We need an inline trap that takes oxygen and moisture out of the carrier gas for gas chromatographs. Labs run helium, nitrogen, argon or hydrogen, and the last traces of air and water ruin columns and detectors. One trap should last a year of continuous running at 0.5 l/min on gas with 1 ppm oxygen and 3 ppm water. It should also pass 2 l/min for purging with no more than 0.2 bar lost. It mustn't add anything of its own to the gas. People will fit it backwards, so a new one has to work either way round. Nobody refills these; they swap them.

The lines are 1/4 in (6.35 mm) tube, made up with standard twin-ferrule nuts on a 7/16-20 UNF thread. The trap hangs in the spring clips labs already have, which take barrels of 28.6 to 34.9 mm. Keep it under 320 mm long as shipped and under 400 g, because the tubing carries some of it. Line pressure goes up to 15 bar, but regulators fail, so I want every housing proved to at least 100 bar. It may sit beside a warm oven, so say 10 to 80 °C. It has to arrive fresh after a year on a shelf, and open with ordinary spanners. Leave room for a label with about 75 mm of text along the barrel.

We expect 4,000 a year and need to make it for about 60 dollars, fill included. We're a general precision metal shop: presses, welding, mills, lathes, sheet work and grinding. Moulders, foundries, platers, anodisers and label printers are nearby, and we can buy fittings, seals and filter media from stock.

## Design

## How much fill a year of gas needs

At 0.5 l/min a year is 263,000 l. One ppm of that is 0.26 l of oxygen, or 0.35 g; 3 ppm of water vapour is about 0.6 g.

Reduced copper on alumina binds oxygen and 13X molecular sieve holds water. I take 75 cc of copper getter, about 64 g. At 8 mg/g it holds about 500 mg of oxygen. With it go 25 cc of sieve, about 16 g, which at 12% hold about 2 g of water. The margin is there because a bed breaks through before its last grain is spent. Both capacities are estimates until tested.

Putting the sieve first would protect the copper, but only one way round. The two are blended, so either end can be the inlet.

## A long bed inside a spring clip

The clips limit the barrel. With a 2.5 mm wall, a 28.6 mm barrel has a 23.6 mm bore, and 100 cc then takes about 229 mm of length. With shoulders and fittings that comes to over 330 mm, too long. A 34.9 mm barrel sits on the clip's limit with nothing left for tolerance. I choose 32 mm outside and 27 mm inside. The bed is 174 mm long and holds 99.4 cc.

At the 138 bar proof I set, hoop stress is 13.8 × 29.5 / (2 × 2.5) = 81 MPa. At 15 bar it is 9 MPa. Aluminium 6061-T6 yields at about 240 MPa, and the shell weighs about 137 g.

## Closing the shell without softening the necks

The body needs a wide room and two narrow necks. Three ways are open:

- **One tube with its ends necked down.** This has no weld, but neither our shop nor our usual suppliers neck tube.
- **A tube with two turned caps.** This wastes less metal but needs two welds. With a weld at each end of the barrel, the neck thread starts about 10 mm away, in metal that the heat softens.
- **Two equal halves turned from bar, with one butt weld in the middle.** The weld is 113 mm from each seat, so the necks stay T6.

I take the halves. Most of the bar becomes chips, but there is no tooling to pay for and only one weld to prove. The room is bored from the open weld end, where a stiff bar fits, and it ends in the drill's point.

The weld edge has a 1.7 mm bevel over a 0.8 mm root face. The root is melted right through over an argon purge, so no lap is left to hold air or washing fluid. 6061 needs filler, and the vee takes it.

## Getting the fill in, and sealing behind it

Turning the tube connection straight onto the aluminium neck would save two joints. But the trap must be filled after welding, because heat spoils the getter, and a tube-sized bore won't pass a stout tamping rod. So each neck has a 7/16-20 port, wide enough for an 8 mm rod, closed by a separate end fitting.

A taper thread needs tape or sealant, which can shed into clean gas. A plastic washer carrying the preload would creep. At 15 N m the fitting pulls down with about 15 / (0.2 × 0.0111) = 6.8 kN, which is 52 MPa even on a ring that fills all the room between the thread and a 17 mm collar's rim.

I use a straight thread with an O-ring port to SAE J1926 size 4. A brass land seats metal to metal on 46 mm² of neck face and shuts an FKM O-ring into its gland. The 1.83 mm cord is squeezed into a 1.41 mm gap, or 23%. Outside the land a PTFE ring, nipped 0.1 mm, keeps damp off the joint of brass on bare aluminium.

## The tube ends

The fittings are brass C360, turned from 11/16 in hexagon bar. Stainless would suit corrosive gas, but these gases are dry and don't attack brass. Brass cuts faster, and the cost target settles it.

The socket is 6.5 mm for the 6.35 mm tube. With ferrules in and the nut finger tight, the nut is about 3.9 mm from the hexagon. It needs 1.6 mm to pull up.

Nuts, ferrules and O-rings are bought. So are the filter discs, 40 µm sintered 316L, pressed into the bed side of each fitting. They are coarse enough to pass gas easily and fine enough to stop grains of 20 x 40 mesh. Pads of baked glass wool, tamped to a third of their bulk, fill the room between the bed and each fitting. They spread the gas and follow the bed as it settles.

## A year on the shelf

A joint leaking 1e-6 mbar l/s passes about 32 mbar l of air a year, which carries some 9 mg of oxygen. Five joints, counting the weld, make about 45 mg, which the fill can spare, so that is the limit for each joint.

Plastic caps let air through. Instead a solid brass plug sits under each nut, and the nut later takes the tube. The plug's 45° cone seals on the entry chamfer, clear of the ferrule's seat. The user runs off the nut and lifts the plug out.

## Order of assembly

1. Wash and weld the halves, dress the weld, prove the shell at 138 bar, anodise with the ports masked, then wash and dry all the metal pieces.
2. Put a filter disc, PTFE ring and O-ring on each fitting.
3. Under dry argon, screw in the first fitting. Tamp a wool pad down onto it through the open neck.
4. Pour in the weighed fill while vibrating, tamp the second pad on top and screw in the second fitting.
5. Purge with helium, close with plugs and nuts, and leak test all five joints.
6. Roll the label over the weld. Pack the four ferrules loose.

## Check against the brief

- **A year's capacity:** to be tested; about 500 mg against 350 mg of oxygen, and 2 g against 0.6 g of water.
- **0.2 bar at 2 l/min:** to be tested; I estimate 0.11 bar.
- **Nothing added to the gas:** to be tested; all metal is degreased and no sealant is used.
- **Either way round:** met; both ends are alike and the fill is blended.
- **Tube and nuts:** met; 0.15 mm of tube play and full pull-up.
- **Clips:** met; 32 mm barrel, with 38 mm of straight length beside each end of the label.
- **Length:** met; 286.6 mm with plugs in.
- **Mass:** met; about 320 g.
- **15 bar:** met; rated at 17.2 bar, where hoop stress is 10 MPa against a yield of about 105 MPa beside the weld.
- **100 bar proof:** met by calculation for the shell, with 59 MPa hoop stress against the same 105 MPa; each shell is tested at 138 bar before its own fittings go in. Each fitting takes 1.2 kN, against 6.8 kN of preload, but has no proof test yet; it needs one in a test block.
- **10 to 80 °C:** to be tested for leaks; no plastic carries the preload.
- **A year on the shelf:** to be tested, at 1e-6 mbar l/s a joint.
- **Ordinary spanners:** met; 9/16 and 11/16 in.
- **Label:** met; 88 mm long.
- **60 dollars:** not costed; shop hours and prices for the fill and bought pieces, at 4,000 a year, must be added up before release. Brass ends, stock nuts and ferrules, a single weld and a body without special tooling serve it.

There are four weak spots:

- Beside the weld, the proof stress of 81 MPa is close to the yield of about 105 MPa. Welded samples must be pulled to measure it, and the wall there thickened if it falls short.
- The trap should hang upright, since a settled bed lying flat can leave gas a path along the top. This stays open until the buyer says how labs' clips hold it; if flat, the bed needs a spring behind it.
- A nut can loosen its fitting, so the hexagon must be held with a second spanner.
- At 10 N m the plug's narrow sealing band is loaded past the yield of brass and beds in; first samples must show that the ferrule's seat stays clean, and a lower torque that still seals has to be worked out.

design.py (build123d, millimetres) builds the pieces and their assembly, and ends with product, the parts list, where each made piece names the folder of its shop programs. Its other words: bodies: what moves as one, the first standing still; joins: how the copies of a body hold; joints: a tree, each at 0 in the pose drawn; after: joints that move first; flexible: thin and springy; stops: copies that meet at the end of a range; order: each copy with the way it comes from, and how far; show: about six seconds of the product at work; comes_out: pulls right out; beside: lies by the product; in_place: wound, tied or threaded where it sits; yearly: how many are made in a year; spec: the ratings, loads, sizes and flows of such a product.

FILE: design.py
from math import acos, degrees, radians, sin, tan

from build123d import *


BODY_D, BODY_L = 32, 226
NECK_D, NECK_L = 18, 13
SHOULDER_R, BLEND_R = 18, 8
WALL = 2.5
FLOOR_D, FLOOR_POINT = 22, 140  # the room ends in the drill's point
WELD_BEVEL = 1.7  # vee for the filler that 6061 needs; the root face under it is melted through
EDGE = 0.3

# Neck port and stud: SAE J1926 size 4, 7/16-20 UNF, with O-ring 3-904
PORT_D, PORT_PITCH, PORT_CORE = 11.11, 1.27, 9.9
PORT_MOUTH, GLAND_L, GLAND_ANGLE = 12.45, 2.4, 12
SHANK_L, SHANK_ROOT = 19, 9.25  # a long stud, for aluminium
O_RING_CORD = 1.83

# Label
LABEL_L, LABEL_T = 88, 0.1
LABEL_WRAP, LABEL_SEAM = 358, 50  # the seam lies low at the back

# Seal ring: keeps damp and dirt off the seat of brass on bare aluminium; the land limits its nip, and it sees no gas
RING_D, RING_T = 17.5, 1.6
RING_BORE = 14.5  # a push fit on the land

# End fitting
FITTING_AF, HEX_L, HEX_BEVEL = 17.46, 6.5, 30  # 11/16 in hexagon
COLLAR_D, COLLAR_L = 17, 3
LAND_D, LAND_L = 14.6, 1.5  # seats on the neck, metal to metal at 15 N m, and shuts the O-ring in
FRIT_D, FRIT_T, FRIT_SEAT_D = 6.35, 3, 6.25  # the porous rim crushes as it is pressed in

# Fill
BED_L = 174  # 100 cc

# 1/4 in twin-ferrule compression end, 7/16-20 UNF
TUBE_D = 6.35
NOSE_D, NOSE_PITCH, NOSE_L = 11.11, 1.27, 9.5
NOSE_ROOT, NOSE_RELIEF = 9.4, 2.6
SOCKET_D, SOCKET_L, BORE_D = 6.5, 7.9, 4.8
SEAT_D, SEAT_ANGLE = 8.3, 20
ENTRY_D = 8.9  # a 45 degree chamfer, on which the plug seals without wedging or marking the seat

# Nut
NUT_AF, NUT_L, NUT_HOLE = 14.29, 12.7, 6.55  # 9/16 in hexagon
CROWN_D, CROWN_L, CROWN_EDGE = 13.6, 2.5, 1.2
NUT_CORE, NUT_DEPTH, NUT_THREAD_L, NUT_MOUTH = 9.9, 10.4, 8.4, 11.5

# Plug
PLUG_HEAD_D, PLUG_HEAD_L, PLUG_TIP_L = 9.2, 3.5, 1
STUB_D, STUB_L, STUB_ROOT_L = 4.5, 4, 1.2

# Ferrules for 1/4 in tube
FERRULE_D, FERRULE_NOSE_D = 9.2, 7.1
FRONT_L, FRONT_RIM, FRONT_STEP, FRONT_CONE_D = 4.8, 0.8, 0.4, 8.6
FRONT_MOUTH_D = 7.9  # takes the back ferrule's nose
BACK_L, BACK_RIM, BACK_CONE_D = 2.1, 1.2, 8.1
FERRULE_ROW_Y, FERRULE_SPACING = -35, 12.5

FITTING_TURNS, NUT_TURNS = (-15, 20), (-5, 25)  # where the hexagons stand: inlet, outlet
NUT_OFF, PLUG_OFF = 8 * 360, 9

SHOULDER_ANGLE = degrees(acos(1 - (BODY_D - NECK_D) / 2 / (SHOULDER_R + BLEND_R)))
END_L = BODY_L / 2
BARREL_L = END_L - NECK_L - (SHOULDER_R + BLEND_R) * sin(radians(SHOULDER_ANGLE))
ROOM_D, ROOM_R = BODY_D - 2 * WALL, SHOULDER_R - WALL
ROOM_ANGLE = degrees(acos(1 - (ROOM_D - FLOOR_D) / 2 / ROOM_R))
FLOOR_START = BARREL_L + ROOM_R * sin(radians(ROOM_ANGLE))
FLOOR_TIP = FLOOR_START + FLOOR_D / 2 / tan(radians(FLOOR_POINT / 2))
GLAND_D = PORT_MOUTH - 2 * GLAND_L * tan(radians(GLAND_ANGLE))
HEX_END = COLLAR_L + HEX_L
MOUTH = HEX_END + NOSE_L
BEVEL_SLOPE, SEAT_SLOPE = tan(radians(HEX_BEVEL)), tan(radians(SEAT_ANGLE))
SEAT_L = (SEAT_D - SOCKET_D) / 2 / SEAT_SLOPE
PLUG_TIP_D = ENTRY_D - 2 * PLUG_TIP_L
PLUG_CONE_END = (PLUG_HEAD_D - ENTRY_D) / 2
PLUG_SHANK_END = PLUG_HEAD_L + NUT_L - NUT_DEPTH
PLUG_END = PLUG_SHANK_END + STUB_L

AXIS_Z = BODY_D / 2 + LABEL_T
FITTING_X = END_L + LAND_L
RING_X = END_L + (LAND_L - RING_T) / 2
FRIT_X = FITTING_X - SHANK_L
MOUTH_X = FITTING_X + MOUTH
NUT_X = MOUTH_X + PLUG_HEAD_L - NUT_DEPTH

UP = (Align.CENTER, Align.CENTER, Align.MIN)
DOWN = (Align.CENTER, Align.CENTER, Align.MAX)


def room():
    """The inside of one end, from the weld face to the neck."""
    with BuildPart() as form:
        with BuildSketch(Plane.XZ):
            with BuildLine():
                side = Polyline((0, FLOOR_TIP), (0, 0), (ROOM_D / 2, 0), (ROOM_D / 2, BARREL_L))
                shoulder = JernArc(side @ 1, (0, 1), ROOM_R, ROOM_ANGLE)
                Line(shoulder @ 1, side @ 0)
            make_face()
        revolve(axis=Axis.Z)
    return form.part


def hexagon(flats, face_d, start, end):
    """A spanner hexagon whose corners are bevelled from face_d outward at both ends."""
    face, over = face_d / 2, 0.6 * flats
    drop = (over - face) * BEVEL_SLOPE
    with BuildPart() as form:
        with BuildSketch(Plane.XY.offset(start)):
            RegularPolygon(flats / 2, 6, major_radius=False)
        extrude(amount=end - start)
        with BuildSketch(Plane.XZ):
            Polygon((0, start), (face, start), (over, start + drop), (over, end - drop), (face, end), (0, end), align=None)
        revolve(axis=Axis.Z, mode=Mode.INTERSECT)
    return form.part


def make_body_end():
    """z = 0 is the weld face; the fitting's land seats on the neck's end face."""
    with BuildPart() as end:
        with BuildSketch(Plane.XZ):
            with BuildLine():
                side = Polyline((0, END_L), (0, 0), (BODY_D / 2, 0), (BODY_D / 2, BARREL_L))
                shoulder = JernArc(side @ 1, (0, 1), SHOULDER_R, SHOULDER_ANGLE)
                blend = JernArc(shoulder @ 1, shoulder % 1, BLEND_R, -SHOULDER_ANGLE)
                Polyline(blend @ 1, (NECK_D / 2, END_L), side @ 0)
            make_face()
        revolve(axis=Axis.Z)
        chamfer(end.edges().sort_by(Axis.Z)[-1], EDGE)
        chamfer(end.edges().sort_by(Axis.Z)[0], WELD_BEVEL)
        add(room(), mode=Mode.SUBTRACT)
        with Locations((0, 0, END_L - GLAND_L)):  # O-ring gland, and the thread, tapped through
            CounterSinkHole(PORT_D / 2, GLAND_D / 2, counter_sink_angle=90)
            Cone(GLAND_D / 2, PORT_MOUTH / 2, GLAND_L, align=UP, mode=Mode.SUBTRACT)
    return end.part


def make_label():
    with BuildPart() as label:
        with BuildSketch(Plane.XZ):
            with Locations(((BODY_D + LABEL_T) / 2, 0)):
                Rectangle(LABEL_T, LABEL_L)
        revolve(axis=Axis.Z, revolution_arc=LABEL_WRAP)
    return label.part


def make_seal_ring():
    with BuildPart() as ring:
        Cylinder(RING_D / 2, RING_T, align=UP)
        with Locations((0, 0, RING_T)):  # lead-in for the land
            CounterSinkHole(RING_BORE / 2, RING_BORE / 2 + EDGE, counter_sink_angle=90)
    return ring.part


def make_o_ring():  # stretched onto the stud; the gland squeezes it 23%
    with BuildPart() as ring:
        Torus((SHANK_ROOT + O_RING_CORD) / 2, O_RING_CORD / 2)
    return ring.part


def make_end_fitting():
    """z = 0 bears on the seal ring; the shank points into the body, the nose takes the tube."""
    with BuildPart() as fitting:
        Cylinder(PORT_D / 2, SHANK_L, align=DOWN)
        chamfer(fitting.edges().sort_by(Axis.Z)[0], (PORT_D - SHANK_ROOT) / 2)
        Cylinder(LAND_D / 2, LAND_L, align=DOWN)
        Cylinder(NOSE_D / 2, MOUTH, align=UP)
        chamfer(fitting.edges().sort_by(Axis.Z)[-1], (NOSE_D - NOSE_ROOT) / 2)
        Cylinder(COLLAR_D / 2, COLLAR_L, align=UP)
        add(hexagon(FITTING_AF, COLLAR_D, COLLAR_L, HEX_END))
        with BuildSketch(Plane.XZ):  # thread reliefs; the stud's takes the O-ring
            with Locations((SHANK_ROOT / 2, -LAND_L)):
                Rectangle(PORT_PITCH, GLAND_L, align=(Align.MIN, Align.MAX))
            with Locations((NOSE_ROOT / 2, HEX_END)):
                Rectangle(NOSE_PITCH, NOSE_RELIEF, align=Align.MIN)
        revolve(axis=Axis.Z, mode=Mode.SUBTRACT)
        with Locations((0, 0, MOUTH)):  # gas bore, tube socket, entry chamfer and cone seat
            Hole(BORE_D / 2)
            CounterSinkHole(SOCKET_D / 2, ENTRY_D / 2, SOCKET_L, counter_sink_angle=90)
            Cone(SOCKET_D / 2, SEAT_D / 2, SEAT_L, align=DOWN, mode=Mode.SUBTRACT)
        with Locations(Pos(Z=-SHANK_L) * Rot(X=180)):  # frit seat
            CounterSinkHole(FRIT_SEAT_D / 2, FRIT_SEAT_D / 2 + EDGE, FRIT_T, counter_sink_angle=90)
    return fitting.part


def make_nut():
    with BuildPart() as nut:
        Cylinder(CROWN_D / 2, NUT_L, align=UP)
        chamfer(nut.edges().sort_by(Axis.Z)[-1], CROWN_EDGE)
        add(hexagon(NUT_AF, CROWN_D, 0, NUT_L - CROWN_L))
        with Locations(Rot(X=180)):
            CounterBoreHole(NUT_HOLE / 2, NUT_CORE / 2, NUT_DEPTH)
            CounterSinkHole(NOSE_D / 2, NUT_MOUTH / 2, NUT_THREAD_L, counter_sink_angle=90)
    return nut.part


def make_plug():
    """z = 0 lies in the fitting's mouth."""
    with BuildPart() as plug:
        with BuildSketch(Plane.XZ):
            Polygon((0, -PLUG_TIP_L), (PLUG_TIP_D / 2, -PLUG_TIP_L), (PLUG_HEAD_D / 2, PLUG_CONE_END),
                    (PLUG_HEAD_D / 2, PLUG_HEAD_L), (TUBE_D / 2, PLUG_HEAD_L), (TUBE_D / 2, PLUG_SHANK_END),
                    (STUB_D / 2, PLUG_SHANK_END + STUB_ROOT_L), (STUB_D / 2, PLUG_END), (0, PLUG_END), align=None)
        revolve(axis=Axis.Z)
        chamfer(plug.edges().sort_by(Axis.Z)[-1], EDGE)
    return plug.part


def make_front_ferrule():
    with BuildPart() as ferrule:
        with BuildSketch(Plane.XZ):
            Polygon((0, 0), (FERRULE_D / 2, 0), (FERRULE_D / 2, FRONT_RIM), (FRONT_CONE_D / 2, FRONT_RIM + FRONT_STEP),
                    (FERRULE_NOSE_D / 2, FRONT_L), (0, FRONT_L), align=None)
        revolve(axis=Axis.Z)
        with Locations(Rot(X=180)):
            CounterSinkHole(SOCKET_D / 2, FRONT_MOUTH_D / 2, counter_sink_angle=90)
    return ferrule.part


def make_back_ferrule():
    with BuildPart() as ferrule:
        Cylinder(FERRULE_D / 2, BACK_RIM, align=UP)
        with Locations((0, 0, BACK_RIM)):
            Cone(BACK_CONE_D / 2, FERRULE_NOSE_D / 2, BACK_L - BACK_RIM, align=UP)
        Hole(SOCKET_D / 2)
    return ferrule.part


def make_frit():
    # Gas passes through its pores; it is drawn solid
    with BuildPart() as frit:
        Cylinder(FRIT_D / 2, FRIT_T, align=UP)
    return frit.part


def make_sorbent_bed():  # loose grains: the copper binds oxygen, the sieve holds water
    # Gas passes between the grains; the room that they fill is drawn solid
    with BuildPart() as bed:
        add(room())
        split(bisect_by=Plane.XY.offset(BED_L / 2), keep=Keep.BOTTOM)
        mirror(about=Plane.XY)
    return bed.part


def make_wool_pad():  # tamped to a third of its bulk, it follows the bed as that settles and keeps dust off the frit
    # Gas passes between the fibres; the room that they fill is drawn solid
    with BuildPart() as pad:
        add(room())
        Cylinder(PORT_CORE / 2, FRIT_X, align=UP)
        split(bisect_by=Plane.XY.offset(BED_L / 2), keep=Keep.TOP)
    return pad.part


if __name__ == "__main__":
    ends = inlet, outlet = [Location((0, 0, AXIS_Z), (0, 90 * side, 0)) for side in (-1, 1)]
    assembly = Compound(children=[
        *[end * make_body_end() for end in ends],  # Body end
        outlet * Rot(Z=LABEL_SEAM) * make_label(),  # Label-1
        outlet * make_sorbent_bed(),  # Sorbent bed-1
        *[end * make_wool_pad() for end in ends],  # Wool pad
        *[end * Pos(Z=END_L - O_RING_CORD / 2) * make_o_ring() for end in ends],  # O-ring
        *[end * Pos(Z=RING_X) * make_seal_ring() for end in ends],  # Seal ring
        *[end * Pos(Z=FITTING_X) * Rot(Z=turn) * make_end_fitting() for end, turn in zip(ends, FITTING_TURNS)],  # End fitting
        *[end * Pos(Z=FRIT_X) * make_frit() for end in ends],  # Frit
        *[end * Pos(Z=MOUTH_X) * make_plug() for end in ends],  # Plug
        *[end * Pos(Z=NUT_X) * Rot(Z=turn) * make_nut() for end, turn in zip(ends, NUT_TURNS)],  # Nut
        *[Pos(k * FERRULE_SPACING, FERRULE_ROW_Y) * make_front_ferrule() for k in (-1.5, -0.5)],  # Front ferrule
        *[Pos(k * FERRULE_SPACING, FERRULE_ROW_Y) * make_back_ferrule() for k in (0.5, 1.5)],  # Back ferrule
    ])

PORTS = [(1, "inlet", -1), (2, "outlet", 1)]
NUTS_OFF = {"inlet nut": NUT_OFF, "outlet nut": NUT_OFF}
PLUGS_OFF = {"inlet plug": PLUG_OFF, "outlet plug": PLUG_OFF}
SHELL = ["Body end-1", "Body end-2"]
FERRULES = ["Front ferrule-1", "Front ferrule-2", "Back ferrule-1", "Back ferrule-2"]
WORKING_BAR = 17.2  # 250 psi
BRASS = {"material": "brass C360", "finish": "brass"}
ANODISED = {"material": "aluminium 6061-T6", "finish": "#0a66b8 anodised aluminium"}


def thread(male, d, pitch, start, end):
    return {"male": male, "d": d, "pitch": pitch, "from": [0, 0, start], "to": [0, 0, end]}


def fit_end(n, port, side):
    return [{"group": port, "steps": [{"put": [f"End fitting-{n}"]},
                                      *[{"put": [f"{piece}-{n}"], "from": [-side, 0, 0], "travel": 25}
                                        for piece in ("Frit", "Seal ring", "O-ring")]]},
            {"put": [f"@{port}"], "from": [side, 0, 0], "travel": 30}]


product = {
    "name": "Inline oxygen and moisture trap, 100 cc, 1/4 in",
    "yearly": 4000,
    "pieces": {
        "Body end": {"folder": "body_end", **ANODISED, "threads": [thread(False, PORT_D, PORT_PITCH, END_L - GLAND_L, FLOOR_TIP)]},
        "Label": {"folder": "label", "material": "PET", "finish": "#d2d0dc plastic", "flexible": True},  # metallised self-adhesive film
        "Seal ring": {"folder": "seal_ring", "material": "PTFE", "finish": "white plastic"},
        "End fitting": {"folder": "end_fitting", **BRASS,
                        "threads": [thread(True, PORT_D, PORT_PITCH, -SHANK_L, -LAND_L - GLAND_L),
                                    thread(True, NOSE_D, NOSE_PITCH, MOUTH, HEX_END + NOSE_RELIEF)]},
        "Plug": {"folder": "plug", **BRASS},
        "Nut": {"bought": "brass nut for 1/4 in twin-ferrule tube fitting, 7/16-20, degreased", **BRASS, "grams": 9,
                "threads": [thread(False, NOSE_D, NOSE_PITCH, 0, NUT_THREAD_L)]},
        "Front ferrule": {"bought": "brass front ferrule for 1/4 in twin-ferrule tube fitting, degreased", **BRASS, "grams": 0.7},
        "Back ferrule": {"bought": "brass back ferrule for 1/4 in twin-ferrule tube fitting, degreased", **BRASS, "grams": 0.4},
        "O-ring": {"bought": "ORING 8.92x1.83", "material": "rubber FKM", "finish": "black rubber"},
        "Frit": {"bought": "porous sintered 316L filter disc 6.35 x 3, 40 um", "material": "stainless steel 316L",
                 "finish": "stainless steel", "grams": 0.45},
        "Wool pad": {"bought": "porous glass wool filter wadding, binder-free, baked", "material": "glass wool",
                     "finish": "white", "grams": 0.6},
        # Takes about 500 mg of oxygen and 2 g of water; blended, so that either end may be the inlet
        "Sorbent bed": {"bought": "porous gas filter granules, 20 x 40 mesh: 75 cc reduced copper on alumina oxygen getter, "
                                  "25 cc activated molecular sieve 13X",
                        "material": "getter and sieve granules", "finish": "black", "grams": 80},
    },
    "bodies": {"trap": ["Body end-1"],
               **{f"{port} nut": [f"Nut-{n}"] for n, port, _ in PORTS},
               **{f"{port} plug": [f"Plug-{n}"] for n, port, _ in PORTS}},
    # The weld vee is filled with 4043 wire and dressed flush, but drawn empty
    "joins": [[*SHELL, "weld"],  # washed, held in line in two collets, TIG welded right through over an argon purge
              *[[f"{piece}-{n}", f"End fitting-{n}", "press"] for piece in ("Frit", "Seal ring") for n in (1, 2)],
              *[["Label-1", copy, "glue"] for copy in SHELL]],
    "joints": [*[{"name": f"{port} nut", "type": "screw", "on": "trap", "moves": f"{port} nut", "at": [side * NUT_X, 0, AXIS_Z],
                  "axis": [side, 0, 0], "pitch": NOSE_PITCH, "range": [0, NUT_OFF], "comes_out": True} for _, port, side in PORTS],
               # A freed plug can also turn in its seat
               *[{"name": f"{port} plug", "type": "slide", "on": "trap", "moves": f"{port} plug", "at": [side * MOUTH_X, 0, AXIS_Z],
                  "axis": [side, 0, 0], "range": [0, PLUG_OFF], "after": {f"{port} nut": NUT_OFF}, "comes_out": True}
                 for _, port, side in PORTS]],
    "stops": [*[{"joint": f"{port} nut", "at": 0, "between": [f"Nut-{n}", f"Plug-{n}"]} for n, port, _ in PORTS],
              *[{"joint": f"{port} plug", "at": 0, "between": [f"Plug-{n}", f"End fitting-{n}"]} for n, port, _ in PORTS]],
    "order": [{"put": ["Body end-1"]},
              {"put": ["Body end-2"], "from": [1, 0, 0], "travel": 20},
              # The shell is proved at 138 bar, anodised, washed and dried. Air spends the fill, so the rest is done under dry argon
              *fit_end(*PORTS[0]),
              {"put": ["Wool pad-1"], "in_place": "threaded"},  # loose fibre, fed through the open neck and tamped onto the inlet fitting
              {"put": ["Sorbent bed-1"], "in_place": "poured"},  # weighed, and vibrated tight
              {"put": ["Wool pad-2"], "in_place": "threaded"},  # tamped onto the bed
              *fit_end(*PORTS[1]),
              *[{"put": [f"{piece}-{n}"], "from": [side, 0, 0], "travel": 25} for n, _, side in PORTS[::-1] for piece in ("Plug", "Nut")],
              {"put": ["Label-1"], "in_place": "wound"},  # rolled on in one turn
              {"put": FERRULES, "from": [0, 0, 1], "travel": 40}],
    "beside": FERRULES,  # in service they replace the plugs: 1 1/4 turns of the nut, with a second spanner on the fitting
    "show": [{"move": NUTS_OFF, "seconds": 2},
             {"move": PLUGS_OFF, "seconds": 1},
             {"move": {"inlet plug": 0, "outlet plug": 0}, "seconds": 1},
             {"move": {"inlet nut": 0, "outlet nut": 0}, "seconds": 2}],
    "spec": {
        "size": [286, None, 32], "grams": 320, "bar": WORKING_BAR, "range_c": [5, 100],
        "mates": [*[[f"End fitting-{n}", "1/4 in twin-ferrule compression port, 7/16-20", [side * MOUTH_X, 0, AXIS_Z], [side, 0, 0]]
                    for n, _, side in PORTS],
                  *[[f"Body end-{n}", "mounting clip seat 32"] for n in (1, 2)]],
        "wetted": ["Sorbent bed-1",
                   *[f"{piece}-{n}" for piece in ("Body end", "Wool pad", "O-ring", "End fitting", "Frit", "Plug", "Front ferrule") for n in (1, 2)]],
        "meets": ["He", "N2", "Ar", "H2"],
        "loads": [*[{"in": copy, "bar": WORKING_BAR} for copy in SHELL],
                  *[{"joint": f"{port} nut", "newton_metres": 10} for _, port, _ in PORTS]],
        # The flow runs from tube socket to tube socket; the clear bore is that of the fittings, not of frits, pads and bed
        "flows": [{"of": "helium", "bar": WORKING_BAR, "bore": BORE_D,
                   "in": [SOCKET_L / 2 - MOUTH_X, 0, AXIS_Z], "out": [MOUTH_X - SOCKET_L / 2, 0, AXIS_Z],
                   "open": {**NUTS_OFF, **PLUGS_OFF}}],
    },
}
